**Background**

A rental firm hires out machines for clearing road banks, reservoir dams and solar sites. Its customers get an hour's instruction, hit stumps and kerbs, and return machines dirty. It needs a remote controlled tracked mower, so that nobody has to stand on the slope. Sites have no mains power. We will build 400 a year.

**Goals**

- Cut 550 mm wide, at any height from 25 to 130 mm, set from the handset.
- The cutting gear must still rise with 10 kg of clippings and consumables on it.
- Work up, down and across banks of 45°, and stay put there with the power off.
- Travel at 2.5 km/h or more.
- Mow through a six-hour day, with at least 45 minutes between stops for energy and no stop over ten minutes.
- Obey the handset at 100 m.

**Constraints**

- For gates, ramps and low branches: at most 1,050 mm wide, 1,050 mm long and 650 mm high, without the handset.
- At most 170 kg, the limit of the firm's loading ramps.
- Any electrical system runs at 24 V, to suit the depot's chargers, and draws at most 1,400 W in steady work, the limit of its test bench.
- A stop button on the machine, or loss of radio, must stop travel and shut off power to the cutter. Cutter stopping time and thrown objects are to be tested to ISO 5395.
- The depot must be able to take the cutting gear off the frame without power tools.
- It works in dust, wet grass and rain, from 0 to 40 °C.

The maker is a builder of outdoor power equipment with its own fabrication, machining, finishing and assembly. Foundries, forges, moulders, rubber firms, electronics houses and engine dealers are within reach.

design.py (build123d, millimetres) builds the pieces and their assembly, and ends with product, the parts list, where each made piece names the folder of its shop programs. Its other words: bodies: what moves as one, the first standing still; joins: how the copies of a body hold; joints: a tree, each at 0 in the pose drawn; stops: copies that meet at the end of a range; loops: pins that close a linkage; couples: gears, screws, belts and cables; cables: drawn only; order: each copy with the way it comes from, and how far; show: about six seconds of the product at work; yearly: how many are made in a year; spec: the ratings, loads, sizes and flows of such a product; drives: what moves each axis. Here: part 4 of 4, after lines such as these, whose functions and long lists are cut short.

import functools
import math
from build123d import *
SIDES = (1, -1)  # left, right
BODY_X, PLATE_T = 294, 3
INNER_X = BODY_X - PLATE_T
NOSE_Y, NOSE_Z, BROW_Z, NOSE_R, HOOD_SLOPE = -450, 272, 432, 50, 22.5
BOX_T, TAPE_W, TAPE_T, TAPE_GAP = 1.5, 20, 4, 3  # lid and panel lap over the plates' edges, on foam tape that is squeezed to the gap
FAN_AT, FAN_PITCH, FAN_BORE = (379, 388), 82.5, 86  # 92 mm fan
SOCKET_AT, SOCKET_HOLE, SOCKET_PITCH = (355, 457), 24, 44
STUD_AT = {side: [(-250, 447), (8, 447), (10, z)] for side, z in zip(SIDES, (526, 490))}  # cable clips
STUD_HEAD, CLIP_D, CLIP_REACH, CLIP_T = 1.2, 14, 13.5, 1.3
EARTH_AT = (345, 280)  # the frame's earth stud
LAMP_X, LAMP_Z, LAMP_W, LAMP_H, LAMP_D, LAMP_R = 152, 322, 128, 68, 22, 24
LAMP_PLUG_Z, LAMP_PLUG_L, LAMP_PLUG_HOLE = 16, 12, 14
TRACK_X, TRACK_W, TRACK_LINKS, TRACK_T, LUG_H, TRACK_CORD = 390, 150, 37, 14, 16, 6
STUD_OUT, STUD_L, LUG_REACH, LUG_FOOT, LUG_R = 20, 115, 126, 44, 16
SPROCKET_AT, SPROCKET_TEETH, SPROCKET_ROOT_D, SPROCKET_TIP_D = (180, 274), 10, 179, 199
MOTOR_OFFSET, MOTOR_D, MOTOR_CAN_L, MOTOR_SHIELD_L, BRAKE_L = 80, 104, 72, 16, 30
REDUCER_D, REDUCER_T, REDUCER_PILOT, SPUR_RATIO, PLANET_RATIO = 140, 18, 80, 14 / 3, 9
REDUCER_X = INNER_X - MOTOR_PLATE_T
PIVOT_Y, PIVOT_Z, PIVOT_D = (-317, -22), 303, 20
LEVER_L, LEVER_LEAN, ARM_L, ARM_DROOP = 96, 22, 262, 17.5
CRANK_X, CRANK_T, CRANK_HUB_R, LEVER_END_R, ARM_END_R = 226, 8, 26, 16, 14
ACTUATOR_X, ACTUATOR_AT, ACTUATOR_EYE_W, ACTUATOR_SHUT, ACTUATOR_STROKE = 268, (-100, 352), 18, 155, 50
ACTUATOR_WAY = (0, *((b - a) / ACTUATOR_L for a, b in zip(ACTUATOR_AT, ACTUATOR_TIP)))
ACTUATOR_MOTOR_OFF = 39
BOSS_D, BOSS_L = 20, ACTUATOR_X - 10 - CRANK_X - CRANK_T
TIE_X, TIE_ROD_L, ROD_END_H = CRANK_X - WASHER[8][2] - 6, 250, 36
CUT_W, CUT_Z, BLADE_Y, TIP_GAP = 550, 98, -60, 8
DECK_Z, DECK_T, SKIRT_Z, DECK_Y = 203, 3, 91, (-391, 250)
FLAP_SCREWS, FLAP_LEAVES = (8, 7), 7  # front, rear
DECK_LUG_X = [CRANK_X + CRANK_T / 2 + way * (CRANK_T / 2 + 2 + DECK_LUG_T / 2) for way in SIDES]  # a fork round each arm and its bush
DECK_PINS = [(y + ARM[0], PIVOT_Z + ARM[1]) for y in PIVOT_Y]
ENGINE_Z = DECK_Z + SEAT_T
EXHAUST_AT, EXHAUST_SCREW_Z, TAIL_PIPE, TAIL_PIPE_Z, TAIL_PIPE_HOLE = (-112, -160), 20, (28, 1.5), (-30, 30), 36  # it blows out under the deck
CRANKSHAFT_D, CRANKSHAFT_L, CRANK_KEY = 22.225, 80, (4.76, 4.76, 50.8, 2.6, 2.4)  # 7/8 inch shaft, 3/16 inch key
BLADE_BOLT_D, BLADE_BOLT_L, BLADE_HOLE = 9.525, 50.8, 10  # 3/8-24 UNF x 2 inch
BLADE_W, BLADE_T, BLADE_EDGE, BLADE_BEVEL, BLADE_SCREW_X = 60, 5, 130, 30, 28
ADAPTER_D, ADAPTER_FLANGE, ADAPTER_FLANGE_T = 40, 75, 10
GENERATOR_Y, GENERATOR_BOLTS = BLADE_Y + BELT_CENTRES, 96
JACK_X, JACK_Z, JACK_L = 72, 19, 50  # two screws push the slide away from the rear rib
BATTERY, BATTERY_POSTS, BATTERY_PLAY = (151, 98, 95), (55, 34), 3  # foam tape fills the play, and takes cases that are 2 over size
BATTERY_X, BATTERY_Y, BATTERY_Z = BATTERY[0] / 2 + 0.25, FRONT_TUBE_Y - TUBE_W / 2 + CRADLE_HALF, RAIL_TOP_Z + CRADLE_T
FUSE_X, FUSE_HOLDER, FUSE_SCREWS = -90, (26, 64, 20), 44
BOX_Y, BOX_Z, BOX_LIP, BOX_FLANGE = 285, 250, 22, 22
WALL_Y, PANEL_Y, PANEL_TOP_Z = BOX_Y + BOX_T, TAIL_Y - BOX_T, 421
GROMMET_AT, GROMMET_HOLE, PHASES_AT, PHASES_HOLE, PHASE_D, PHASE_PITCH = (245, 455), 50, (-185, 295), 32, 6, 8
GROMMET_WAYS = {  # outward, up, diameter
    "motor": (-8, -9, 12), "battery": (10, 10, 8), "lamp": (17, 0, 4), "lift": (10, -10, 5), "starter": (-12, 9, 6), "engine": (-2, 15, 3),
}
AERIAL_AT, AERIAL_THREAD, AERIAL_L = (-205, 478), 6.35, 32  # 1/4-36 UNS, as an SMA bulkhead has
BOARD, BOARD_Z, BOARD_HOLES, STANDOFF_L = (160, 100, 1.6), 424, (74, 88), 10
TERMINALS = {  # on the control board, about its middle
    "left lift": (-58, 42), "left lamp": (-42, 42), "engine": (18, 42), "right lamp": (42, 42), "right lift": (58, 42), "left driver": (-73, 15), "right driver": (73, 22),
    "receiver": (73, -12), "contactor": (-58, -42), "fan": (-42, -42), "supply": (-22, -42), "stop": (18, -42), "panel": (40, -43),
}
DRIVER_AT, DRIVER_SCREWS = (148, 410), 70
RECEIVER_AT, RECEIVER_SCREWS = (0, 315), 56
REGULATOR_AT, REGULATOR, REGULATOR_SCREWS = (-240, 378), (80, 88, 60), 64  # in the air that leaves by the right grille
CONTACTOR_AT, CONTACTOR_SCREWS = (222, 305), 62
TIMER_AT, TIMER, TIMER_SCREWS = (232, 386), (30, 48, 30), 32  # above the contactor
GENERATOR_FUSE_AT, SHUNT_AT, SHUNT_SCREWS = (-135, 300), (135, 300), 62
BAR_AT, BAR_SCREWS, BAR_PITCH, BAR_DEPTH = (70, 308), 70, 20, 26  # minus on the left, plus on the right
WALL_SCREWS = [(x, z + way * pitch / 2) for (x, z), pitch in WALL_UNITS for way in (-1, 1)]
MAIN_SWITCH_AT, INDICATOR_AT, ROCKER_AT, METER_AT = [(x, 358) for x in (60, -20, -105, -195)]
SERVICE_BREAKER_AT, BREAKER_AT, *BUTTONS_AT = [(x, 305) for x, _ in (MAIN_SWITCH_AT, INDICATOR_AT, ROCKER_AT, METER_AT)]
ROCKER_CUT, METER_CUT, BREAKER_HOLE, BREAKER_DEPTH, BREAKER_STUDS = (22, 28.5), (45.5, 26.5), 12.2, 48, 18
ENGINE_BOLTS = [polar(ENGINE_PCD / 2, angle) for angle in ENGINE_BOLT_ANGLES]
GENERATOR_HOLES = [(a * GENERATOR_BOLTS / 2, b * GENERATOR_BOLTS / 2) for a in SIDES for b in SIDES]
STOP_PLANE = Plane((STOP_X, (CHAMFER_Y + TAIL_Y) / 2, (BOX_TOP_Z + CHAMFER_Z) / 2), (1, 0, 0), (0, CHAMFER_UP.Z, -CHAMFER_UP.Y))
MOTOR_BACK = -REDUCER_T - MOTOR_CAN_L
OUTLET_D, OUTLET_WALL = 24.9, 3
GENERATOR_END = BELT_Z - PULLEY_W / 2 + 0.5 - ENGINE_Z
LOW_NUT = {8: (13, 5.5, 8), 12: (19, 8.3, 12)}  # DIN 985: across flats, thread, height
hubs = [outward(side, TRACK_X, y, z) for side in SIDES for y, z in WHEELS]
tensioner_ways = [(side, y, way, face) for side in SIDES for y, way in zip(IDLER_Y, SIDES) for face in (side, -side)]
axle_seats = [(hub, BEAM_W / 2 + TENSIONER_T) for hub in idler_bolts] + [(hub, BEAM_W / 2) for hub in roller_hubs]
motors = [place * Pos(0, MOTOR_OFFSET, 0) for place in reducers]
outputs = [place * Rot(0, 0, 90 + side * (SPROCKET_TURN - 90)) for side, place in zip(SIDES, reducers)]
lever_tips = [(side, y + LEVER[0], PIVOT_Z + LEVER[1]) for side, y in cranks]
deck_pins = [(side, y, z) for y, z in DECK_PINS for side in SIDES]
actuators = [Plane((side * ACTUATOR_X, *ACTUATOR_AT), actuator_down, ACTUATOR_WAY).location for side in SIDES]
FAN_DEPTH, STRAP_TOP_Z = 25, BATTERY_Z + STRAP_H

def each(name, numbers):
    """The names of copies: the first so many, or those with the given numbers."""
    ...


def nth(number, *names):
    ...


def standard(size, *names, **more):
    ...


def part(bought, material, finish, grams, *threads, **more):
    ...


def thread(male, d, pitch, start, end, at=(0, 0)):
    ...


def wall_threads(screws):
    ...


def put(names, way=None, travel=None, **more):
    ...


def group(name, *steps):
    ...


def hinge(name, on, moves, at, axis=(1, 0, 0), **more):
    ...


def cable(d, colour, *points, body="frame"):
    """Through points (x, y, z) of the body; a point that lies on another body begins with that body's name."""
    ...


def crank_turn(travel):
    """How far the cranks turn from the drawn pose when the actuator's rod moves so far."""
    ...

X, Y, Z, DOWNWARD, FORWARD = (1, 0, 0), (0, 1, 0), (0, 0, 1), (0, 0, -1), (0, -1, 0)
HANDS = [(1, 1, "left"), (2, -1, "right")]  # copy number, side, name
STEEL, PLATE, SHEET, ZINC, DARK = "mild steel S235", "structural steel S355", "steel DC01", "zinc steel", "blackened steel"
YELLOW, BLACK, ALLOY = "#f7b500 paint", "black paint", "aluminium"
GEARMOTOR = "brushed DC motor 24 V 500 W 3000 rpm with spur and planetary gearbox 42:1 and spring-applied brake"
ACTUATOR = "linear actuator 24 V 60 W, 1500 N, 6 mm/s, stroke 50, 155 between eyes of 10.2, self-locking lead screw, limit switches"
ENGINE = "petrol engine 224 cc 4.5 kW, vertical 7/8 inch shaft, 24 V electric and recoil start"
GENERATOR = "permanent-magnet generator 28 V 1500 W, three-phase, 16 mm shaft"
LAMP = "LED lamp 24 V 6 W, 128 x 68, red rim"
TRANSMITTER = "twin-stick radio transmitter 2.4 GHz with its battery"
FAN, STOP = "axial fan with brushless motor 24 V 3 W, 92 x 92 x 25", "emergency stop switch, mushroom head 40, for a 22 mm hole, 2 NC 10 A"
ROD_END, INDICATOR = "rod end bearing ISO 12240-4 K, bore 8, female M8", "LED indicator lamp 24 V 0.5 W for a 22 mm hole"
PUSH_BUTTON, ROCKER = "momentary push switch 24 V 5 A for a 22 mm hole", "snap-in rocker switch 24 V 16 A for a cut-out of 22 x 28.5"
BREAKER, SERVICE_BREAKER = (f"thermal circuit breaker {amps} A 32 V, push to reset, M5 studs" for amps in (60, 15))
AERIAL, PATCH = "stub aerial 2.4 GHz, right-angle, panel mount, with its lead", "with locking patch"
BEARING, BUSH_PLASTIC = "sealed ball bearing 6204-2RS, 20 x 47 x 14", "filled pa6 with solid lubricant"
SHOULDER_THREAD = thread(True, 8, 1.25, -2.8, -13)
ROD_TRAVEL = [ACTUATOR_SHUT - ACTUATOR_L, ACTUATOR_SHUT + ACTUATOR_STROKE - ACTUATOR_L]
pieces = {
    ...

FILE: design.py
    "Motor brake": part(GEARMOTOR, "steel", BLACK, 700),
    "Motor armature": part(GEARMOTOR, "steel", "copper", 1650),
    "Actuator housing": part(ACTUATOR, ALLOY, ALLOY, 400),
    "Actuator motor": part(ACTUATOR, "steel", ZINC, 350),
    "Actuator wiper": part(ACTUATOR, "PA6", "black plastic", 15),
    "Actuator rod": part(ACTUATOR, "stainless steel", "stainless steel", 150),
    "Engine block": part(ENGINE, ALLOY, "dark grey paint", 8200, *[thread(False, 8, 1.25, 0, 24, at) for at in ENGINE_BOLTS]),
    "Engine cowl": part(ENGINE, "steel", BLACK, 1900),
    "Engine silencer": part(ENGINE, "steel", DARK, 800, {"male": False, "d": 4, "pitch": 0.7, **{
        end: [EXHAUST_AT[0] - OUTLET_D / 2 + depth, EXHAUST_AT[1], EXHAUST_SCREW_Z] for end, depth in (("from", 0), ("to", OUTLET_WALL))}}),
    "Engine oil cap": part(ENGINE, "PA6", "orange plastic", 20),
    "Crankshaft": part(ENGINE, "steel", "steel", 4100, thread(False, BLADE_BOLT_D, 25.4 / 24, -CRANKSHAFT_L, 30 - CRANKSHAFT_L)),
    "Generator housing": part(GENERATOR, ALLOY, ALLOY, 3000, *[thread(False, 8, 1.25, 0, 14, at) for at in GENERATOR_HOLES]),
    "Generator rotor": part(GENERATOR, "steel", "steel", 1800, thread(False, 6, 1, GENERATOR_END, GENERATOR_END + 18)),
    "V-belt": part("cogged V-belt AX, 13 x 8, inside length 710", "rubber", "black rubber", 78, flexible=True),
    "Lamp base": part(LAMP, "PC", "chrome", 70),
    "Lamp rim": part(LAMP, "PC", "#e0404a plastic", 35),
    "Lamp lens": part(LAMP, "PC", "clear", 15),
    "Battery": part("sealed lead battery 12 V 12 Ah, 151 x 98 x 95, M5 screw terminals", "ABS", "black plastic", 3600),
    "Motor driver": part("H-bridge motor driver 24 V 60 A with brake output", ALLOY, ALLOY, 260, *wall_threads(DRIVER_SCREWS)),
    "Receiver": part("radio receiver 2.4 GHz 5 V, 10 channels, failsafe", "ABS", "black plastic", 20, *wall_threads(RECEIVER_SCREWS)),
    "Aerial": part(AERIAL, "ABS", "black plastic", 9, thread(True, AERIAL_THREAD, 25.4 / 36, 0, -7)),
    "Aerial nut": part(AERIAL, "brass", "brass", 0.4, thread(False, AERIAL_THREAD, 25.4 / 36, 0, 2)),
    "Charge regulator": part("three-phase MOSFET rectifier and regulator 28 V 60 A, battery current limited to 2 A by a shunt", ALLOY, ALLOY, 450, *wall_threads(REGULATOR_SCREWS)),
    "Battery shunt": part("current shunt 100 A 50 mV on an insulating foot, M6 studs", "PA6", "black plastic", 80, *wall_threads(SHUNT_SCREWS)),
    "Bus bar": part("bus bar 150 A, four M6 studs, on an insulating foot", "PA6", "black plastic", 70, *wall_threads(BAR_SCREWS)),
    **{name: part(f"bolt-down fuse {amps} A 32 V in a covered holder", "PA6", "black plastic", 40, *wall_threads(FUSE_SCREWS)) for name, amps in (("Battery fuse", 100), ("Generator fuse", 60))},
    "Contactor": part("contactor 24 V coil, 100 A", "PA6", "black plastic", 200, *wall_threads(CONTACTOR_SCREWS)),
    "Stop timer": part("watchdog timer relay 24 V 5 A, opens 1 s after the last pulse", "PA6", "black plastic", 60, *wall_threads(TIMER_SCREWS)),
    "Fan frame": part(FAN, "PBT-GF30", "black plastic", 60),
    "Fan rotor": part(FAN, "PBT-GF30", "black plastic", 35),
    "Fan grille": part("dust filter for a 92 mm fan, fine stainless mesh in a pressed frame", "stainless steel", "stainless steel", 25),
    "Charging socket": part("socket with sealing cap for a 24 V 3 A mains charger", "PA6", "black plastic", 25),
    "Stop button body": part(STOP, "PA6", "yellow plastic", 45, thread(True, 22, 1.5, 0, -14)),
    "Stop button head": part(STOP, "PA6", "red plastic", 12),
    "Stop button ring": part(STOP, "PA6", "black plastic", 3, thread(False, 22, 1.5, 0, 6)),
    "Indicator": part(INDICATOR, "PC", "red plastic", 20, thread(True, 22, 1.5, 0, -14)),
    "Indicator ring": part(INDICATOR, "PA6", "black plastic", 3, thread(False, 22, 1.5, 0, 6)),
    "Push button": part(PUSH_BUTTON, "stainless steel", "stainless steel", 25, thread(True, 22, 1, 0, -14)),
    "Push button nut": part(PUSH_BUTTON, "brass", "chrome", 4, thread(False, 22, 1, 0, 3)),
    "Circuit breaker": part(BREAKER, "PA6", "black plastic", 35, thread(True, 12, 1, -BOX_T, 10)),
    "Circuit breaker nut": part(BREAKER, "brass", "chrome", 1.4, thread(False, 12, 1, 0, 3)),
    "Service breaker": part(SERVICE_BREAKER, "PA6", "black plastic", 35, thread(True, 12, 1, -BOX_T, 10)),
    "Service breaker nut": part(SERVICE_BREAKER, "brass", "chrome", 1.4, thread(False, 12, 1, 0, 3)),
    "Main switch": part(ROCKER, "PA6", "black plastic", 12),
    "Lamp switch": part(ROCKER, "PA6", "red plastic", 12),
    "Voltmeter": part("panel voltmeter 5 to 100 V, 48 x 29, snap-in", "ABS", "black plastic", 20),
    "Grommet": part("closed cable entry grommet, pierced for six cables, for a 50 mm hole in 1.5 mm sheet", "rubber", "black rubber", 18, flexible=True),
    "Generator grommet": part("closed cable entry grommet, pierced for three cables, for a 32 mm hole in 1.5 mm sheet", "rubber", "black rubber", 8, flexible=True),
    **{name: part(f"self-adhesive EPDM foam tape {TAPE_W} x {TAPE_T}", "foam", "black rubber", grams) for name, grams in (("Lid gasket", 10), ("Panel gasket", 16), ("Battery cushion", 0.8))},
    "Cable clip": part(f"nylon P-clip {CLIP_D} mm", "PA6", "black plastic", 2),
    "Transmitter case": part(TRANSMITTER, "ABS", "white plastic", 520),
    "Transmitter gimbal": part(TRANSMITTER, "ABS", "black plastic", 40),
    "Transmitter knob": part(TRANSMITTER, "ABS", "black plastic", 2),
    "Transmitter toggles": part(TRANSMITTER, "steel", "chrome", 8),
    "Transmitter handle": part(TRANSMITTER, "steel", "chrome", 13),

    "Circlip": part("bore circlip DIN 472 47 x 1.75, groove 49.5 x 1.85", "spring steel", DARK, 7, flexible=True),
    "Drive key": part("round-ended key DIN 6885, 8 x 7 x 32", "steel C45", "steel", 13),
    "Generator key": part("round-ended key DIN 6885, 5 x 5 x 16", "steel C45", "steel", 3),
    "Crank key": part("parallel key 3/16 x 3/16 x 2 inch, steel", "steel C45", "steel", 9),
    "Blade bolt": part("hexagon bolt 3/8-24 UNF x 2 inch, grade 8, with locking patch", "steel", ZINC, 36, thread(True, BLADE_BOLT_D, 25.4 / 24, 0, -BLADE_BOLT_L)),
    "Spring pin": part("spring pin ISO 8752, 8 x 35", "spring steel", DARK, 8),
    **dict.fromkeys(("Shaft bush", "Hub bush"), part("flanged plain bush 20 x 23 x 16.5, flange 30, plastic", BUSH_PLASTIC, "dark grey plastic", 3.1)),
    "Arm bush": part("flanged plain bush 10 x 12 x 10, flange 18, plastic", BUSH_PLASTIC, "dark grey plastic", 0.7),
    "Deck pin": part("clevis pin ISO2341 B 10 x 30, 3.2 mm cross hole, zinc-plated", "steel", ZINC, 26),
    "Deck pin clip": part("R-clip 2 mm, for 8 to 10 mm pin, DIN11024, zinc-plated", "spring steel", ZINC, 2.4, flexible=True),
    "Rod pin": part(f"shoulder screw 10 x 20, M8, ISO 7379, 12.9, {PATCH}", "steel", DARK, 26, SHOULDER_THREAD),
    "Actuator pin": part("shoulder screw 10 x 40, M8, ISO 7379, 12.9, zinc flake", "steel", ZINC, 39, SHOULDER_THREAD),
    "Rod end": part(ROD_END, "steel", ZINC, 33, thread(False, 8, 1.25, -ROD_END_H, 16 - ROD_END_H)),
    "Rod end ball": part(ROD_END, "steel", "steel", 10),
    "Weld stud": part("projection weld stud M5 x 12 with a flat head 12 x 1.2", "steel", YELLOW, 3, thread(True, 5, 0.8, STUD_HEAD, STUD_HEAD + 12)),
    "Journal washer": part("large or penny washer M8, 30 x 1.5, zinc steel", "steel", ZINC, 8),
    "Blade washer": part("large or penny washer ISO7093 M10, 30 x 2.5, zinc steel", "steel", ZINC, 12),
    "Bearing inner ring": part(BEARING, "steel", "steel", 32),
    "Bearing outer ring": part(BEARING, "steel", "steel", 74),
    "Axle nut": part("nylon-insert lock nut DIN 985 M12", "steel", DARK, 15, thread(False, 12, 1.75, 0, LOW_NUT[12][1])),
    "Actuator nut": part("nylon-insert lock nut DIN 985 M8", "steel", ZINC, 5, thread(False, 8, 1.25, 0, LOW_NUT[8][1])),
    **standard(f"ROD M10x{STUD_L}", "Tension stud", finish=DARK),
    **standard("ISO4032 M10", "Tension nut", "Counter nut", finish=DARK),
    **standard("ISO7089 M10", "Tension washer", "Deck pin washer"),
    **standard("ISO7089 M12", "Axle washer", finish=DARK),
    **standard("ISO4017 M12x120", "Idler bolt", finish=DARK),
    **standard("ISO4017 M12x100", "Roller bolt", finish=DARK),
    **standard(f"ROD M8x{TIE_ROD_L}", "Tie rod"),
    **standard("ISO4035 M8", "Rod end nut"),
    **standard(f"ISO4017 M8x16 {PATCH}", "Journal bolt", "Generator bolt", "Blade screw"),
    **standard(f"ISO4017 M8x20 {PATCH}", "Sprocket bolt"),
    **standard(f"ISO4017 M8x25 {PATCH}", "Reducer bolt", "Engine bolt"),
    **standard(f"ISO4017 M8x30 {PATCH}", "Front tie bolt"),
    **standard("ISO4017 M8x35", "Rear tie bolt"),
    **standard("ISO7089 M8", "Reducer washer", "Tie washer", "Flap washer", "Deck washer", "Actuator washer"),
    **standard("ISO7040 M8", "Tie nut", "Flap nut"),
    **standard("ISO7380 M8x25", "Flap screw", finish=ZINC),
    **standard(f"ISO4017 M6x10 {PATCH}", "Guard screw"),
    **standard(f"ISO4017 M6x12 {PATCH}", "Cover screw"),
    **standard(f"ISO4017 M6x16 {PATCH}", "Pulley bolt", "Clamp screw"),
    **standard(f"ISO4017 M6x{JACK_L} {PATCH}", "Jack screw"),
    **standard(f"ISO7380 M6x12 {PATCH}", "Hood screw", finish=ZINC),
    **standard("ISO7089 M6", "Hood washer", "Clamp washer"),
    **standard("CLINCH M6", "Hood nut", "Guard nut", "Cover nut", "Clamp nut", "Jack nut"),
    **standard("CLINCH M5", "Box nut", "Strap nut"),
    **standard("CLINCH M4", "Lamp nut"),
    **standard(f"ISO7380 M5x10 {PATCH}", "Box screw", "Strap screw", finish=ZINC),
    **standard("ISO7040 M5", "Clip nut", "Earth nut"),
    **standard("ISO7380 M4x6 with high-temperature thread lock", "Tail pipe screw", finish="stainless steel"),
    **standard(f"ISO7380 M4x8 {PATCH}", "Unit screw", "Fuse screw", finish=ZINC),
    **standard("ISO7380 M4x12", "Socket screw"),
    **standard(f"ISO7380 M4x25 {PATCH}", "Lamp screw", finish=ZINC),
    **standard("ISO7380 M4x40", "Fan screw", finish=ZINC),
    **standard("ISO7380 M4x12", "Vent screw", finish=ZINC),
    **standard("ISO10511 M4", "Fan nut", "Socket nut", "Vent nut"),
    **standard(f"ISO7380 M3x6 {PATCH}", "Board screw"),
    **standard(f"STANDOFF M3x{STANDOFF_L}", "Standoff"),
}
pieces["Crank boss"] = {**pieces["Crank boss"], "threads": [thread(False, 8, 1.25, 0, BOSS_L)]}
pieces["Blade adapter"] = {**pieces["Blade adapter"], "threads": [thread(False, 8, 1.25, 0, ADAPTER_FLANGE_T, (side * BLADE_SCREW_X, 0)) for side in SIDES]}

PLATES = ["Left side plate-1", "Right side plate-1"]
WHEEL_COPIES = ["Idler-1", "Roller-1", "Idler-2", "Idler-3", "Roller-2", "Idler-4"]
WHEEL_NAMES = [f"{hand} {wheel}" for *_, hand in HANDS for wheel in ("front idler", "roller", "rear idler")]
GEARMOTOR_PARTS = ("Reducer case", "Reducer wheel", "Reducer output", "Output lip seal", "Motor can", "Motor shield", "Motor brake", "Motor armature")
ACTUATOR_CASE = ("Actuator housing", "Actuator motor", "Actuator wiper")
ENGINE_CASE = nth(1, "Engine block", "Engine cowl", "Engine silencer", "Engine oil cap")
TRANSMITTER_PARTS = ["Transmitter case-1", *each("Transmitter gimbal", 2), *each("Transmitter knob", 2), *each("Transmitter toggles", 2), "Transmitter handle-1"]
RINGS, FLAPS = ("Bearing inner ring", "Bearing outer ring"), sum(FLAP_SCREWS)
DECK_PIN_PARTS, DECK_STIFFENERS = ("Deck pin", "Deck pin washer", "Deck pin clip"), nth(1, "Front rib", "Rear rib", "Engine plate")

bodies = {
    "frame": PLATES,
    "front cranks": ["Lift shaft-1", *[c for n in (1, 2) for c in nth(n, "Crank plate", "Front hub", "Crank boss", "Spring pin", "Arm bush", "Rod pin", "Rod end ball", "Tie washer", "Front tie bolt", *DECK_PIN_PARTS)]],
    "deck": [*nth(1, "Deck plate", "Front flap", "Rear flap", "Front strip", "Rear strip", "Tail pipe", "Tail pipe screw", "Generator slide", "Generator housing", "V-belt", "Belt guard", "Generator cover"),
             *DECK_STIFFENERS, *ENGINE_CASE, *TRANSMITTER_PARTS, *each("Deck washer", 3), *each("Engine bolt", 3),
             *[c for name in ("Deck skirt", "Skirt rim", "Jack nut", "Jack screw") for c in each(name, 2)],
             *[c for name in ("Deck lug", "Slotted lug", "Generator bolt", "Clamp nut", "Clamp washer", "Clamp screw", "Guard nut", "Cover nut", "Guard screw", "Cover screw") for c in each(name, 4)],
             *[c for name in ("Flap washer", "Flap screw", "Flap nut") for c in each(name, FLAPS)]],
    "blade": [*nth(1, "Crankshaft", "Crank key", "Engine pulley", "Blade adapter", "Blade", "Blade washer", "Blade bolt"), *each("Blade screw", 2)],
    "generator rotor": nth(1, "Generator rotor", "Generator key", "Generator pulley", "Pulley washer", "Pulley bolt"),
    "fan rotor": ["Fan rotor-1"],
    **{name: [wheel, f"Circlip-{k + 1}", *each("Bearing outer ring", (2 * k + 1, 2 * k + 2))] for k, (name, wheel) in enumerate(zip(WHEEL_NAMES, WHEEL_COPIES))},
}
# Idlers (30) and generator (32) slide in slots for tensioning and are then clamped by their bolts; they and the switches have no joints
joints = [
    hinge("lift shaft", "frame", "front cranks", (0, PIVOT_Y[0], PIVOT_Z), range=[crank_turn(end) for end in ROD_TRAVEL]),  # cutting height 19 to 150
    hinge("deck swing", "front cranks", "deck", (0, *DECK_PINS[0]), range=[-crank_turn(end) for end in ROD_TRAVEL[::-1]]),
    hinge("blade", "deck", "blade", (0, BLADE_Y, DECK_Z), DOWNWARD),
    hinge("generator", "deck", "generator rotor", (0, GENERATOR_Y, DECK_Z), DOWNWARD),
    hinge("fan", "frame", "fan rotor", (INNER_X, *FAN_AT)),
    *[hinge(name, "frame", name, hub.position) for name, hub in zip(WHEEL_NAMES, hubs)],
]
drives = [
    {"joint": "blade", "by": ["Engine block-1", "Crankshaft-1"], "rated": 12, "peak": 12.5, "speed": 18000},
    {"joint": "fan", "by": ["Fan frame-1", "Fan rotor-1"], "rated": 0.005, "peak": 0.01, "speed": 16000},
]
couples = [{"follows": "generator", "drive": "blade", "between": ["Generator pulley-1", "Engine pulley-1"], "belt": "V-belt-1"}]
loops, stops = [], []
# Plastic bushes and spring pins are sold over size, and are drawn as they sit in their holes
joins = [
    *[[plate, f"{across}-1", "weld"] for plate in PLATES for across in ("Front cross member", "Rear cross member", "Box tray", "Box rail")],
    ["Box tray-1", "Rear cross member-1", "weld"],
    ["Battery cradle-1", "Front cross member-1", "weld"],
    *[[f"Tension lug-{n}", f"Track beam-{(n + 3) // 4}", "weld"] for n in range(1, 9)],
    *[[*nth(n, "Tension stud", "Tension bracket"), "weld"] for n in range(1, 9)],
    *[[gusset, PLATES[n - 1], "weld"] for n in (1, 2) for gusset in nth(n, "Gusset", "Front gusset")],
    *[[f"Weld stud-{n}", PLATES[3 < n < 7], "weld"] for n in range(1, 8)],
    *[[welded, "Deck plate-1", "weld"] for welded in DECK_STIFFENERS + each("Deck lug", 4) + each("Slotted lug", 4)],
    *[[*nth(n, "Deck pin clip", "Deck pin"), "clamp"] for n in range(1, 5)],
    *[[*nth(n, "Arm bush", "Crank plate"), "press"] for n in range(1, 5)],
    *[[f"Hub bush-{n}", f"Rear hub-{(n + 1) // 2}", "press"] for n in range(1, 5)],
    *[[f"Bearing outer ring-{n}", WHEEL_COPIES[(n - 1) // 2], "press"] for n in range(1, 13)],
    *[[clip, wheel, "snap"] for clip, wheel in zip(each("Circlip", 6), WHEEL_COPIES)],
    *[[nut, "Hood-1", "press"] for nut in each("Hood nut", 12) + each("Lamp nut", 4)],
    *[[nut, "Deck plate-1", "press"] for nut in each("Guard nut", 4) + each("Cover nut", 4) + each("Clamp nut", 4)],
    *[[nut, "Generator slide-1", "press"] for nut in each("Jack nut", 2)],
    *[[nut, "Battery cradle-1", "press"] for nut in each("Strap nut", 2)],
    *[[nut, "Box tray-1", "press"] for nut in each("Box nut", (1, 2, 3, 7, 8, 9)) + each("Standoff", 6)],
    *[[nut, "Box rail-1", "press"] for nut in each("Box nut", (4, 5, 6))],
    *[[snapped, "Rear panel-1", "snap"] for snapped in nth(1, "Main switch", "Lamp switch", "Voltmeter")],
    ["Generator grommet-1", "Box tray-1", "snap"],
    *[[f"Battery cushion-{n}", "Battery cradle-1" if n < 5 else "Battery strap-1", "glue"] for n in range(1, 7)],
    *[[*nth(1, *pair), "glue"] for pair in (("Battery pad", "Battery strap"), ("Lid gasket", "Box lid"), ("Panel gasket", "Rear panel"))],
    ["Transmitter case-1", "Generator cover-1", "rests"],  # only when parked; at work the operator holds it
]
for n, side, hand in HANDS:
    sprocket_axis, tip = (side * TRACK_X, *SPROCKET_AT), lever_tips[n - 1][1:]
    bodies |= {
        f"{hand} sprocket": nth(n, "Reducer output", "Drive key", "Sprocket", "Sprocket washer", "Sprocket bolt"),
        f"{hand} spur wheel": nth(n, "Reducer wheel"),
        f"{hand} armature": nth(n, "Motor armature"),
        f"{hand} rear crank": [*nth(n + 2, "Crank plate", "Arm bush", "Rod end ball", "Tie washer", *DECK_PIN_PARTS), *nth(n, "Rear hub", "Rear tie bolt", "Tie nut"), *each("Hub bush", (2 * n - 1, 2 * n))],
        f"{hand} tie rod": [f"Tie rod-{n}", *each("Rod end", (n, n + 2)), *each("Rod end nut", (n, n + 2))],
        f"{hand} actuator": nth(n, *ACTUATOR_CASE),
        f"{hand} actuator rod": nth(n, "Actuator rod"),
    }
    joints += [
        hinge(f"{hand} drive", "frame", f"{hand} sprocket", sprocket_axis),
        hinge(f"{hand} spur wheel", "frame", f"{hand} spur wheel", (side * REDUCER_X, *SPROCKET_AT)),
        hinge(f"{hand} armature", "frame", f"{hand} armature", motors[n - 1].position),
        hinge(f"{hand} rear crank", "frame", f"{hand} rear crank", (side * CRANK_X, PIVOT_Y[1], PIVOT_Z)),
        hinge(f"{hand} tie rod", "front cranks", f"{hand} tie rod", (side * TIE_X, *tip)),
        hinge(f"{hand} actuator swing", "frame", f"{hand} actuator", (side * ACTUATOR_X, *ACTUATOR_AT)),
        {"name": f"{hand} lift", "type": "slide", "on": f"{hand} actuator", "moves": f"{hand} actuator rod", "at": [side * ACTUATOR_X, *tip], "axis": list(ACTUATOR_WAY), "range": ROD_TRAVEL},
    ]
    loops += [
        {"between": [f"{hand} actuator rod", "front cranks"], "at": [side * ACTUATOR_X, *tip], "axis": list(X)},
        {"between": [f"{hand} tie rod", f"{hand} rear crank"], "at": [side * TIE_X, *lever_tips[n + 1][1:]], "axis": list(X)},
        {"between": ["deck", f"{hand} rear crank"], "at": [side * sum(DECK_LUG_X) / 2, *DECK_PINS[1]], "axis": list(X), "type": "slot", "along": list(Y)},
    ]
    stops += [{"joint": f"{hand} lift", "at": end, "between": nth(n, "Actuator rod", "Actuator housing")} for end in ROD_TRAVEL]
    drives += [
        {"joint": f"{hand} drive", "by": nth(n, "Motor can", "Motor armature"), "rated": 60.7, "peak": 117, "speed": 428, "brake": True},
        {"joint": f"{hand} lift", "by": nth(n, "Actuator housing", "Actuator rod"), "rated": 1500, "peak": 1500, "speed": 6, "brake": True},  # its lead screw locks itself
    ]
    couples += [
        {"follows": f"{hand} spur wheel", "drive": f"{hand} drive", "ratio": PLANET_RATIO, "between": nth(n, "Reducer wheel", "Reducer output"), "unit": True},
        {"follows": f"{hand} armature", "drive": f"{hand} spur wheel", "ratio": -SPUR_RATIO, "between": nth(n, "Motor armature", "Reducer wheel"), "unit": True},
        *[{"follows": name, "drive": f"{hand} drive", "between": [wheel, f"Sprocket-{n}"], "belt": f"Track-{n}"} for name, wheel in zip(WHEEL_NAMES, WHEEL_COPIES) if name.startswith(hand)],
    ]
    joins += [
        *[[f"{name}-{n}", PLATES[n - 1], "weld"] for name in ("Side rail", "Motor plate", "Track beam")],
        *[[f"Motor plate-{n}", tube, "weld"] for tube in (f"Side rail-{n}", "Rear cross member-1")],
        *[[*nth(n, name, "Side rail"), "weld"] for name in ("Shaft sleeve", "Pivot pin", "Actuator bracket")],
        ["Front cross member-1", f"Side rail-{n}", "weld"],
        *[[*nth(n, name, "Crank plate"), "weld"] for name in ("Front hub", "Crank boss")],
        [f"Rear hub-{n}", f"Crank plate-{n + 2}", "weld"],
        *[[f"Deck skirt-{n}", other, "weld"] for other in ("Deck plate-1", "Front rib-1", f"Skirt rim-{n}")],
        [*nth(n, "Shaft bush", "Shaft sleeve"), "press"],
        *[[f"Spring pin-{n}", holder, "press"] for holder in (f"Front hub-{n}", "Lift shaft-1")],
        [f"Grommet-{n}", "Box tray-1", "snap"],
    ]

# Order of assembly: the frame is welded and coated, then come the electrics, the running gear, the lift, the deck, the batteries and the hood
order = [
    group("box tray", put("Box tray-1"), put(each("Box nut", 3), FORWARD, 10), put(each("Box nut", (7, 8, 9)), DOWNWARD, 10), put(each("Standoff", 6), FORWARD, 15)),
    group("box rail", put("Box rail-1"), put(each("Box nut", (4, 5, 6)), FORWARD, 25)),
    group("cradle", put("Battery cradle-1"), put(each("Strap nut", 2), DOWNWARD, 10)),
]
for n, side, hand in HANDS:
    inside = (-side, 0, 0)
    order += [
        group(f"{hand} rail", put(f"Side rail-{n}"), put(nth(n, "Shaft sleeve", "Pivot pin"), inside, 80), put(f"Actuator bracket-{n}", Z, 20)),
        group(f"{hand} side", put(PLATES[n - 1]), put(f"@{hand} rail", inside, 80), put(f"Motor plate-{n}", inside, 80),
              put(each("Weld stud", (1, 2, 3, 7) if side > 0 else (4, 5, 6)), inside, 80), put(f"Track beam-{n}", DOWNWARD, 100), put(nth(n, "Gusset", "Front gusset"), (side, 0, 0), 160),
              put(each("Tension lug", (4 * n - 3, 4 * n - 1)), (side, 0, 0), 50), put(each("Tension lug", (4 * n - 2, 4 * n)), DOWNWARD, 80)),
    ]

order += [
    put("@left side"), put(["Front cross member-1", "Rear cross member-1", "@box rail"], (-1, 0, 0), 100), put("@box tray", (-1, 0, 0), 100), put("@right side", (-1, 0, 0), 100), put("@cradle", Z, 250),
    put(each("Shaft bush", [1]), (-1, 0, 0), 30), put(each("Shaft bush", [2]), X, 30),
    put([*each("Grommet", 2), "Generator grommet-1", "Aerial-1"], FORWARD, 20), put("Aerial nut-1", Y, 15), put("Earth nut-1", (-1, 0, 0), 20),
    put(nth(1, "Fan frame", "Fan rotor"), (-1, 0, 0), 30), put(nth(1, "Fan grille", "Charging socket"), X, 150), put(each("Fan screw", 4) + each("Socket screw", 2), X, 150),
    put(each("Fan nut", 4) + each("Socket nut", 2), (-1, 0, 0), 20), put("Fan grille-2", (-1, 0, 0), 150), put(each("Vent screw", 4), (-1, 0, 0), 150), put(each("Vent nut", 4), X, 20),
    put([*each("Motor driver", 2), *each("Bus bar", 2), *nth(1, "Receiver", "Charge regulator", "Contactor", "Stop timer", "Generator fuse", "Battery shunt")], Y, 30),
    put(each("Unit screw", len(WALL_SCREWS)), FORWARD, 20), put("Control board-1", Y, 30), put(each("Board screw", 6), Y, 20),
    group("panel", put("Rear panel-1"), put("Panel gasket-1", FORWARD, 20), put([*nth(1, "Indicator", "Main switch", "Lamp switch", "Voltmeter"), *each("Push button", 2)], Y, 50),
          put(nth(1, "Circuit breaker", "Service breaker"), FORWARD, 30),
          put(["Indicator ring-1", *each("Push button nut", 2)], FORWARD, 50), put(nth(1, "Circuit breaker nut", "Service breaker nut"), Y, 25)),
    put("@panel", Y, 60), put(each("Box screw", 3), Y, 30),
    group("lid", put("Box lid-1"), put("Lid gasket-1", DOWNWARD, 110), put(nth(1, "Stop button body", "Stop button head"), STOP_PLANE.z_dir, 60), put("Stop button ring-1", -STOP_PLANE.z_dir, 60)),
    put("@lid", Z, 140), put(each("Box screw", (4, 5, 6)), Y, 30), put(each("Box screw", (7, 8, 9)), Z, 80),
]
for k, (side, y, way, face) in enumerate(tensioner_ways):
    along = (0, way, 0)
    order += [
        group(f"tensioner {k + 1}", put(f"Tension bracket-{k + 1}"), put(f"Tension stud-{k + 1}", along, 10), put(f"Tension nut-{k + 1}", along, 45), put(f"Tension washer-{k + 1}", along, 35)),
        put(f"@tensioner {k + 1}", path=[[0, -35 * way, 0], [0, 0, -90]]), put(f"Counter nut-{k + 1}", path=[[0, 30 * way, 0], [0, 0, -70]]),
    ]
for seat, ((bolted, _), axle_bolt, k) in enumerate(zip(axle_seats, each("Idler bolt", 4) + each("Roller bolt", 2), (0, 2, 3, 5, 1, 4))):  # each wheel is bolted as soon as it is in the beam
    out, head = Plane(hubs[k]).z_dir, Plane(bolted).z_dir
    order += [
        group(WHEEL_NAMES[k], put(WHEEL_COPIES[k]), put(nth(2 * k + 2, *RINGS), out, 50), put(f"Bearing spacer-{k + 1}", out, 40), put(nth(2 * k + 1, *RINGS), out, 30), put(f"Circlip-{k + 1}", out, 15),
              put(f"Axle-{k + 1}", out, 70), put(f"Axle spacer-{2 * k + 1}", out, 25), put(f"Axle spacer-{2 * k + 2}", -out, 25)),
        put(f"@{WHEEL_NAMES[k]}", DOWNWARD, 170),
        put(f"Axle washer-{2 * seat + 1}", head, 30), put(axle_bolt, head, 130), put(f"Axle washer-{2 * seat + 2}", -head, 35), put(f"Axle nut-{seat + 1}", -head, 35),
    ]
for n, side, hand in HANDS:
    out, inside = (side, 0, 0), (-side, 0, 0)
    order += [
        put([*nth(n, *GEARMOTOR_PARTS), *each("Reducer bearing", (2 * n - 1, 2 * n))], path=[[-140 * side, 0, 0], [0, 0, 370]]),
        put(each("Reducer washer", range(4 * n - 3, 4 * n + 1)), out, 180), put(each("Reducer bolt", range(4 * n - 3, 4 * n + 1)), out, 200),
        put(f"Drive key-{n}", Plane(outputs[n - 1]).x_dir, 20), put(f"Sprocket-{n}", out, 110), put(f"Sprocket washer-{n}", out, 70), put(f"Sprocket bolt-{n}", out, 90),
        put(f"Track-{n}", in_place="wound"),  # levered over the wheels with both idlers slid in
        group(f"{hand} front crank", put(f"Crank plate-{n}"), put(nth(n, "Front hub", "Crank boss", "Arm bush"), out, 40)),
        group(f"{hand} rear crank", put(f"Crank plate-{n + 2}"), put([f"Rear hub-{n}", f"Arm bush-{n + 2}"], out, 40), put(f"Hub bush-{2 * n - 1}", out, 25), put(f"Hub bush-{2 * n}", inside, 25)),
        put(f"@{hand} rear crank", path=[[-130 * side, 0, 0], [0, 0, -330]]), put(f"Journal washer-{n}", inside, 20), put(f"Journal bolt-{n}", inside, 30),
        put(f"@{hand} front crank", path=[[-10 * side, 0, 0], [0, 0, 400]]),
    ]
order += [put("Lift shaft-1", X, 780), put(each("Spring pin", 2), DOWNWARD, 260)]
for n, side, hand in HANDS:
    out, inside = (side, 0, 0), (-side, 0, 0)
    order += [
        put(nth(n, *ACTUATOR_CASE, "Actuator rod"), path=[[0, 0, 40], [-30 * side, 0, 0], [0, 0, 220]]),
        put(f"Actuator spacer-{n}", path=[[0, 30, 0], [0, 0, 40], [-40 * side, 0, 0], [0, 0, 200]]), put(nth(n, "Actuator pin", "Rod pin"), out, 220),
        *[put(f"Actuator washer-{k}", inside, 15) for k in (2 * n - 1, 2 * n)], put(f"Actuator nut-{n}", inside, 15),
        group(f"{hand} tie rod", put(f"Tie rod-{n}"), put(f"Rod end nut-{n}", FORWARD, 25), put(f"Rod end nut-{n + 2}", Y, 25),
              put(nth(n, "Rod end", "Rod end ball"), FORWARD, 25), put(nth(n + 2, "Rod end", "Rod end ball"), Y, 25)),
        put(each("Tie washer", (n, n + 2)), inside, 20), put(f"@{hand} tie rod", Z, 200), put(nth(n, "Front tie bolt", "Rear tie bolt"), inside, 45), put(f"Tie nut-{n}", out, 20),
        *[put(each(name, range(3 * n - 2, 3 * n + 1)), inside, 40) for name in ("Cable clip", "Clip nut")],
    ]
order += [
    group("generator", put("Generator slide-1"), put(each("Jack nut", 2), FORWARD, 10), put(nth(1, "Generator housing", "Generator rotor"), Z, 80), put(each("Generator bolt", 4), DOWNWARD, 60)),
    group("deck", put("Deck plate-1"), put(each("Guard nut", 4), Z, 10), put(each("Cover nut", 4) + each("Clamp nut", 4), DOWNWARD, 40), put(each("Deck skirt", 2), DOWNWARD, 40), put("Front rib-1", DOWNWARD, 120),
          *[put(f"Skirt rim-{n}", (side, 0, 0), 50) for n, side, _ in HANDS], put(["Engine plate-1", *each("Deck lug", 4), *each("Slotted lug", 4)], Z, 10), put("Rear rib-1", Z, 40),
          *[put(f"{end} {name}-1", way, 20) for name in ("flap", "strip") for end, way in (("Front", FORWARD), ("Rear", Y))],
          *[put(each(name, numbers), way, 35) for name in ("Flap washer", "Flap screw") for numbers, way in ((FLAP_SCREWS[0], FORWARD), (range(FLAP_SCREWS[0] + 1, FLAPS + 1), Y))],
          put(each("Flap nut", FLAP_SCREWS[0]), Y, 20), put(each("Flap nut", range(FLAP_SCREWS[0] + 1, FLAPS + 1)), FORWARD, 20),
          put("@generator", Z, 100), put([*ENGINE_CASE, "Crankshaft-1"], Z, 250), put(each("Deck washer", 3), DOWNWARD, 120), put(each("Engine bolt", 3), DOWNWARD, 140),
          put("Tail pipe-1", DOWNWARD, 150), put("Tail pipe screw-1", (-1, 0, 0), 30),
          put(nth(1, "Crank key", "Generator key"), X, 20), put(nth(1, "Engine pulley", "Generator pulley"), DOWNWARD, 110), put("Pulley washer-1", DOWNWARD, 90), put("Pulley bolt-1", DOWNWARD, 100),
          put("V-belt-1", in_place="wound"),  # laid over the pulleys with the generator slid forward
          put(each("Jack screw", 2), Y, 60), put(each("Clamp washer", 4), Z, 30), put(each("Clamp screw", 4), Z, 30),  # the belt is tensioned, and then the slide clamped
          put("Belt guard-1", DOWNWARD, 120), put(each("Guard screw", 4), DOWNWARD, 130), put("Blade adapter-1", DOWNWARD, 80),
          put("Blade-1", DOWNWARD, 40), put([*each("Blade screw", 2), "Blade washer-1"], DOWNWARD, 30), put("Blade bolt-1", DOWNWARD, 70),
          put("Generator cover-1", Z, 250), put(each("Cover screw", 4), Z, 260)),
    put("@deck", DOWNWARD, 450),
    *[put(f"{name}-{n}", path=[[reach * side, 0, 0], *([[0, 28, 0]] if y > 0 else []), [0, 0, 400]])
      for n, (side, y, _) in enumerate(deck_pins, 1) for name, reach in (("Deck pin", -45), ("Deck pin washer", 12))],
    put(each("Deck pin clip", 4), FORWARD, 30),
    put(each("Battery cushion", 4), Z, 250), *[put(cell, Z, 250) for cell in each("Battery", 2)],
    group("battery strap", put("Battery strap-1"), put("Battery fuse-1", Z, 10), put(each("Fuse screw", 2), DOWNWARD, 110), put(["Battery pad-1", *each("Battery cushion", (5, 6))], DOWNWARD, 110)),
    put("@battery strap", Z, 260), put(each("Strap screw", 2), Z, 260),
    group("hood", put("Hood-1"), put(each("Hood nut", 6), (-1, 0, 0), 10), put(each("Hood nut", range(7, 13)), X, 10), put(each("Lamp nut", 4), Y, 10),
          *[put(nth(n, "Lamp base", "Lamp rim", "Lamp lens"), FORWARD, 20) for n in (1, 2)], put(each("Lamp screw", 4), FORWARD, 40)),
    put("@hood", Z, 320),
    *[put(each(name, range(6 * n - 5, 6 * n + 1)), (side, 0, 0), 200) for name in ("Hood washer", "Hood screw") for n, side, _ in HANDS],
    put(TRANSMITTER_PARTS, Z, 150),
]


def terminal(name, shift=0):
    """Two points of a lead that stands in a terminal of the control board."""
    u, v = TERMINALS[name]
    return [(-u - shift, BOX_Y + STANDOFF_L + BOARD[2] + rise, BOARD_Z + v) for rise in (3, 24)]


def through_wall(x, z):
    """Points of a cable that leaves the box by a grommet."""
    return [(x, BOX_Y + BOX_T / 2 + reach, z) for reach in (16, 6, -6, -16)]


def in_grommet(side, way):
    x, z, _ = GROMMET_WAYS[way]
    return through_wall(side * (GROMMET_AT[0] + x), GROMMET_AT[1] + z)


def in_clip(side, number, way):
    (y, z), (out, rise) = STUD_AT[side][number], CLIP_LANES[way]
    return [(side * (INNER_X - STUD_HEAD - CLIP_T - CLIP_D / 2 + out), y + reach, z + CLIP_REACH + rise) for reach in (10, -10)]


def behind_panel(at, depth):
    return [(at[0], PANEL_Y - depth - 22, at[1] + 6), (at[0], PANEL_Y - depth, at[1])]


def to_engine(side, way):
    """From the box to the upper clip, then in a loop that is long enough for the whole lift."""
    lane = CLIP_LANES[way][1]
    top = STUD_AT[side][2][1] + CLIP_REACH + lane
    rise = top - GROMMET_AT[1] - GROMMET_WAYS[way][1]
    return [*in_grommet(side, way), (side * (246 + lane), 235, top - 0.7 * rise), (side * 272, 175, top - 0.27 * rise), (side * 280, 100, top - 2), *in_clip(side, 2, way),
            (side * 262, -55, top), (side * 208, -98, top - 18 + lane), (side * (180 - lane), -100, top - 66), ("deck", side * (176 - lane), -62, 385)]


def to_nose(side, way):
    """From the box through both lower clips."""
    out, rise = CLIP_LANES[way]
    return [*in_grommet(side, way), (side * (272 + out), 170, 461 + rise), *in_clip(side, 1, way), *in_clip(side, 0, way)]


def on_bar(side, number):
    return side * BAR_AT[0], WALL_Y + BAR_DEPTH, BAR_AT[1] + (number - 1.5) * BAR_PITCH


def on_regulator(number):
    """Its terminals, from the right: three phases, the shunt's lead, plus, minus."""
    return REGULATOR_AT[0] + (number - 2.5) * 11, WALL_Y + 26, REGULATOR_AT[1] - REGULATOR[1] / 2 - 5


CLIP_LANES = {"battery": (0, 3), "lift": (2.4, -3.3), "lamp": (-2.6, -3), "starter": (0, -2.4), "engine": (0, 3.2)}  # outward and up from the clip's middle
POST_X, POST_Z = BATTERY_X - BATTERY_POSTS[0], BATTERY_Z + BATTERY[2] + 6
MINUS, PLUS = [(side * POST_X, BATTERY_Y + BATTERY_POSTS[1], POST_Z) for side in SIDES]
FUSE_IN, FUSE_OUT = [(FUSE_X + way * FUSE_HOLDER[1] / 2, BATTERY_Y, STRAP_TOP_Z + FUSE_HOLDER[2] / 2) for way in SIDES]
LINK_Y, BUS_Y, BUS_Z, STUD_Y = BATTERY_Y - BATTERY_POSTS[1], WALL_Y + 25, DRIVER_AT[1] - 47, PANEL_Y - BOX_T - BREAKER_DEPTH
BREAKER_OUT, BREAKER_IN, SERVICE_OUT, SERVICE_IN = [(x + way * BREAKER_STUDS / 2, STUD_Y, z) for x, z in (BREAKER_AT, SERVICE_BREAKER_AT) for way in SIDES]
SWITCH_IN, SWITCH_OUT = [(MAIN_SWITCH_AT[0], PANEL_Y - 17, MAIN_SWITCH_AT[1] - side * 6) for side in SIDES]
CONTACTOR_IN, CONTACTOR_OUT = [(CONTACTOR_AT[0] - side * 11, WALL_Y + 58, CONTACTOR_AT[1]) for side in SIDES]
SHUNT_IN, SHUNT_OUT = [(SHUNT_AT[0], WALL_Y + BAR_DEPTH, SHUNT_AT[1] + way * BAR_PITCH) for way in SIDES]
CHARGE_OUT, CHARGE_IN = [(GENERATOR_FUSE_AT[0], WALL_Y + FUSE_HOLDER[2], GENERATOR_FUSE_AT[1] + way * FUSE_SCREWS / 2) for way in SIDES]

# Supply rails
#   24 V power rail, on the two bus bars: two 12 V 12 Ah batteries in series, through the 100 A fuse on their strap and the shunt, in 16 mm2 cable. The frame is earthed to the minus bar.
#     The generator feeds it with 28 V, 53 A: three 10 mm2 phases, the regulator, and a 60 A fuse. The regulator reads the shunt and holds the batteries' share to 2 A.
#   24 V drive rail, 60 A, in 10 mm2 cable: from the plus bar through the breaker, which cuts off batteries and generator alike, and the contactor.
#     The thermal breaker passes the motors' joint peak of 100 A for some seconds. The contactor's coil is fed from the board rail through the stop timer, which opens 1 s after its last pulse.
#     The pulses are the receiver's, amplified on the board without its microcontroller, and they pass through the stop button. Meanwhile the drivers slow the tracks within 0.8 s.
#   24 V service rail: from the plus bar through the 15 A breaker, in 1.5 mm2 cable. The side socket feeds it with 3 A from a mains charger.
#   24 V board rail, 10 A fuse: from the service rail through the main switch; with that off the drive rail is dead and the ignition is earthed.
#   5 V, 0.5 A: the board's converter, for the microcontroller and the receiver, whose aerial stands outside the steel box. When the radio is lost, the ignition is earthed and the receiver, by its failsafe setting, ends its pulses, so that the contactor drops 1 s later.
# Loads: at rated torque and full speed 2 x 624 W for the tracks and 70 W for the rest, which is 47 A at 28 V
#   Track motors, 24 V, 26 A rated and 50 A peak, and their brakes, 0.8 A: each from its own 60 A driver by the white cable, 2 x 6 and 2 x 0.75 mm2. The brakes close when the drive rail drops.
#   Lift actuators, 2.5 A each: two reversing relays on the board, behind the stop button, by the 5 mm cables; the limit switches are inside the actuators.
#   Starter, 40 A: from the drive rail, and back by an earth cable of its own, as the deck hangs in plastic bushes.
#   Starter solenoid and the ignition's earthing wire: two relays on the board; with the stop button pressed the ignition is earthed.
#   Lamps, 0.25 A each: a relay on the board or the red rocker switch, by the 4 mm cables. Fan, indicator and voltmeter: the board rail. The two push buttons (start, reset) are inputs of the board.
#   There are no encoders: the drives run open loop. How the drivers hold the tracks to 714 mm/s going down has still to be worked out.
# A lead to a plug of the board or to a motor is one sheath with two to eight cores; plugs and lugs are left off
cables = [
    cable(8, "black", (POST_X, LINK_Y, POST_Z), (0, LINK_Y, POST_Z + 4), (-POST_X, LINK_Y, POST_Z)),
    cable(8, "red", PLUS, (-33, -351, 439), FUSE_IN),
    cable(8, "red", on_bar(-1, 3), (-92, 356, 352), (-170, 384, 410), (-242, 352, 460), *to_nose(-1, "battery"), (-245, -318, 460), (-170, -359, 446), FUSE_OUT),
    cable(8, "black", SHUNT_IN, (144, 356, 334), (196, 380, 396), (244, 350, 458), *to_nose(1, "battery"), (250, -310, 462), (180, -328, 452), (70, -330, 440), MINUS),
    cable(8, "black", SHUNT_OUT, (102, 332, 277), on_bar(1, 0)),
    cable(6, "green", on_bar(1, 1), (104, 352, 292), (170, 366, 278), (240, 358, 276), (INNER_X - STUD_HEAD - 12, *EARTH_AT)),
    cable(6, "red", on_bar(-1, 1), (-58, 352, 300), BREAKER_IN),
    cable(6, "red", BREAKER_OUT, (20, 372, 290), (130, 384, 286), (196, 376, 298), CONTACTOR_IN),
    cable(6, "red", CONTACTOR_OUT, (228, 366, 330), (200, 352, 358), (DRIVER_AT[0] + 26, BUS_Y, BUS_Z)),
    cable(6, "red", CONTACTOR_OUT, (232, 382, 326), (160, 392, 358), (-60, 356, 372), (-112, 340, 366), (26 - DRIVER_AT[0], BUS_Y, BUS_Z)),
    cable(6, "black", on_bar(1, 1), (92, 340, 318), (116, 336, 352), (DRIVER_AT[0] - 24, BUS_Y, BUS_Z)),
    cable(6, "black", on_bar(1, 2), (36, 346, 330), (-70, 368, 340), (-128, 346, 356), (12 - DRIVER_AT[0], BUS_Y, BUS_Z)),
    cable(6, "red", on_regulator(4), (-210, 356, 310), (-160, 346, 282), CHARGE_IN),
    cable(6, "red", CHARGE_OUT, (-104, 332, 320), on_bar(-1, 2)),
    cable(6, "black", on_regulator(5), (-190, 352, 326), (-90, 376, 322), (30, 352, 320), on_bar(1, 2)),
    cable(3, "grey", on_regulator(3), (-222, 366, 322), (-120, 372, 268), (90, 360, 266), (128, 328, 292), (SHUNT_AT[0], WALL_Y + 16, SHUNT_AT[1])),
    cable(4, "red", on_bar(-1, 0), (-48, 346, 278), (30, 362, 296), SERVICE_IN),
    cable(3, "red", SERVICE_OUT, (78, 382, 316), (72, 394, 342), SWITCH_IN),
    cable(3, "red", SWITCH_OUT, (56, 404, 370), (32, 366, 388), *terminal("supply", -4)[::-1]),
    cable(3, "black", *terminal("supply", 4), (40, 340, 362), (62, 332, 342), on_bar(1, 3)),
    cable(3, "red", (BODY_X - 24, SOCKET_AT[0] + 4, SOCKET_AT[1]), (236, 376, 450), (160, 400, 392), (100, 382, 322), SERVICE_OUT),
    cable(3, "black", (BODY_X - 24, SOCKET_AT[0] - 4, SOCKET_AT[1]), (226, 366, 466), (140, 350, 400), (86, 338, 348), on_bar(1, 3)),
    cable(2, "black", (RECEIVER_AT[0] - 14, WALL_Y + 10, RECEIVER_AT[1] + 12), (-36, 306, 346), (-84, 332, 390), (-110, 334, 458), (-188, 318, 478), (AERIAL_AT[0], 304, AERIAL_AT[1]), (AERIAL_AT[0], BOX_Y + 7, AERIAL_AT[1])),
    cable(4, "black", *terminal("stop"), (-8, 356, 412), tuple(STOP_PLANE.from_local_coords((0, 0, -47)))),
    cable(3, "black", *terminal("contactor"), (110, 348, 390), (200, 338, 384), (TIMER_AT[0] - 8, WALL_Y + TIMER[2], TIMER_AT[1])),
    cable(3, "black", (CONTACTOR_AT[0] + 12, WALL_Y + 26, TIMER_AT[1] - TIMER[1] / 2), (CONTACTOR_AT[0] + 12, WALL_Y + 26, CONTACTOR_AT[1] + 23)),
    cable(3, "black", *terminal("fan"), (100, 356, 400), (190, 384, 436), (254, 382, 442), (INNER_X - FAN_DEPTH + 8, FAN_AT[0], FAN_AT[1] + 46)),
    cable(4, "grey", *terminal("receiver"), (-56, 342, 384), (-10, 334, 328), (RECEIVER_AT[0], WALL_Y + 12, RECEIVER_AT[1])),
    cable(3, "grey", *terminal("panel", -8), (-28, 356, 388), *behind_panel(INDICATOR_AT, 42)),
    cable(3, "grey", *terminal("panel", -4), (-50, 362, 398), (-88, 386, 384), *behind_panel(ROCKER_AT, 17)),
    cable(3, "grey", *terminal("panel"), (-60, 366, 404), (-150, 398, 388), *behind_panel(METER_AT, 20)),
    *[cable(3, "grey", *terminal("panel", 4 * k), (-56, 366, 406 + 4 * k), (at[0] + 36, 396, 384), (at[0] + 22, 400, 330), (at[0], PANEL_Y - 37, at[1])) for k, at in enumerate(BUTTONS_AT, 1)],
    cable(6, "red", CONTACTOR_OUT, (244, 388, 330), (170, 398, 410), (40, 350, 446), (-130, 356, 456), (-218, 338, 464), *to_engine(-1, "starter"), ("deck", -160, -30, 321), ("deck", -126, BLADE_Y + 40, 298)),
    cable(6, "black", on_bar(1, 3), (84, 354, 362), (150, 364, 432), (218, 338, 464), *to_engine(1, "starter"), ("deck", 166, -10, 325), ("deck", 112, 12, 297), ("deck", 65, BLADE_Y + 65, 293)),
    cable(3, "grey", *terminal("engine", 4), (-90, 346, 476), (-222, 332, 474), *to_engine(-1, "engine"), ("deck", -166, -34, 308), ("deck", -126, BLADE_Y + 40, 278)),
    cable(3, "grey", *terminal("engine", -4), (70, 346, 476), (222, 332, 474), *to_engine(1, "engine"), ("deck", 164, -22, 352), ("deck", 136, -8, 345), ("deck", 105, BLADE_Y + 49, 345)),
]
for lane in (-1, 0, 1):  # the generator's phases
    shift = lane * PHASE_PITCH
    cables += [cable(PHASE_D, "black", on_regulator(1 + lane), (-250 + shift, 342, 318 + shift), (-210, 348, 300 + shift), *through_wall(PHASES_AT[0], PHASES_AT[1] + shift)[:3],
                     (-183, 271, 295 + shift), (-166, 258, 296 + shift), (-120, 262, 301 + shift), (-62, 268, 308 + shift), ("deck", -26 - shift, 248, 352), ("deck", -10 - shift, 212, 391), ("deck", -shift, GENERATOR_Y + 8, 379),
                     ("deck", -shift, GENERATOR_Y, ENGINE_Z + 140))]
for n, side, hand in HANDS:
    gland = (actuators[n - 1] * Pos(-ACTUATOR_MOTOR_OFF, 0, 9)).position
    motor_x = side * (REDUCER_X + MOTOR_BACK - MOTOR_SHIELD_L / 2)
    cables += [
        cable(12, "white", (side * (DRIVER_AT[0] + 8), BUS_Y, BUS_Z - 2), (side * 157, 330, 360), (side * 168, 368, 378), (side * 202, 376, 422), (side * 232, 340, 445), *in_grommet(side, "motor"),
              (side * 221, 229, 446), (side * 199, 196, 434), (motor_x, SPROCKET_AT[0], SPROCKET_AT[1] + MOTOR_OFFSET + MOTOR_D / 2 + 7)),
        cable(4, "grey", *terminal(f"{hand} driver"), (side * 92, 338, 440), (side * 118, WALL_Y + 38, 446)),
        cable(5, "black", *terminal(f"{hand} lift"), (side * 130, 338, 468), (side * 238, 328, 452), *in_grommet(side, "lift"), (side * 268, 170, 450), *in_clip(side, 1, "lift"),
              (side * 276, -34, 432), (side * 270, -60, 394), (f"{hand} actuator", *gland)),
        cable(4, "black", *terminal(f"{hand} lamp"), (side * 120, 346, 482), (side * 246, 330, 470), *to_nose(side, "lamp"), (side * 266, -330, 440), (side * 250, -400, 385), (side * 215, -425, 348),
              (side * (LAMP_X + 12), NOSE_Y + 26, LAMP_Z + LAMP_PLUG_Z), (side * LAMP_X, NOSE_Y + LAMP_PLUG_L, LAMP_Z + LAMP_PLUG_Z)),
    ]

product = {
    "name": "Remote-controlled tracked mower, 550 mm cut",
    "yearly": 400,
    "pieces": pieces,
    "bodies": bodies,
    "joins": joins,
    "joints": joints,
    "stops": stops,
    "loops": loops,
    "couples": couples,
    "drives": drives,
    "cables": cables,
    "order": order,
    "show": [
        {"light": True, "seconds": 0.4},
        {"move": {"left lift": ROD_TRAVEL[1], "blade": 720, "fan": 360}, "seconds": 1},
        {"move": {"left lift": -26, "blade": 2160, "fan": 1080}, "seconds": 1.4},
        {"move": {"left drive": 540, "right drive": 540, "blade": 4320, "fan": 2160}, "seconds": 2, "steady": True},
        {"move": {"left drive": 780, "right drive": 300, "left lift": 0, "blade": 5760, "fan": 2880}, "seconds": 1.2},
    ],
    "spec": {
        "size": [930, None, None],
        "grams": 141000,
        "volts": 24,
        "watts": 1400,
        "work": [{"drive": "left lift", "by": "motor", "out": "lift shaft", "travel": crank_turn(ROD_TRAVEL[1]) - crank_turn(ROD_TRAVEL[0]), "newtons": round(10 * 9.81 * ARM_L, -2), "rated": 1500}],
        "loads": [{"joint": f"{hand} drive", "newton_metres": 60.7} for *_, hand in HANDS],
    },
}
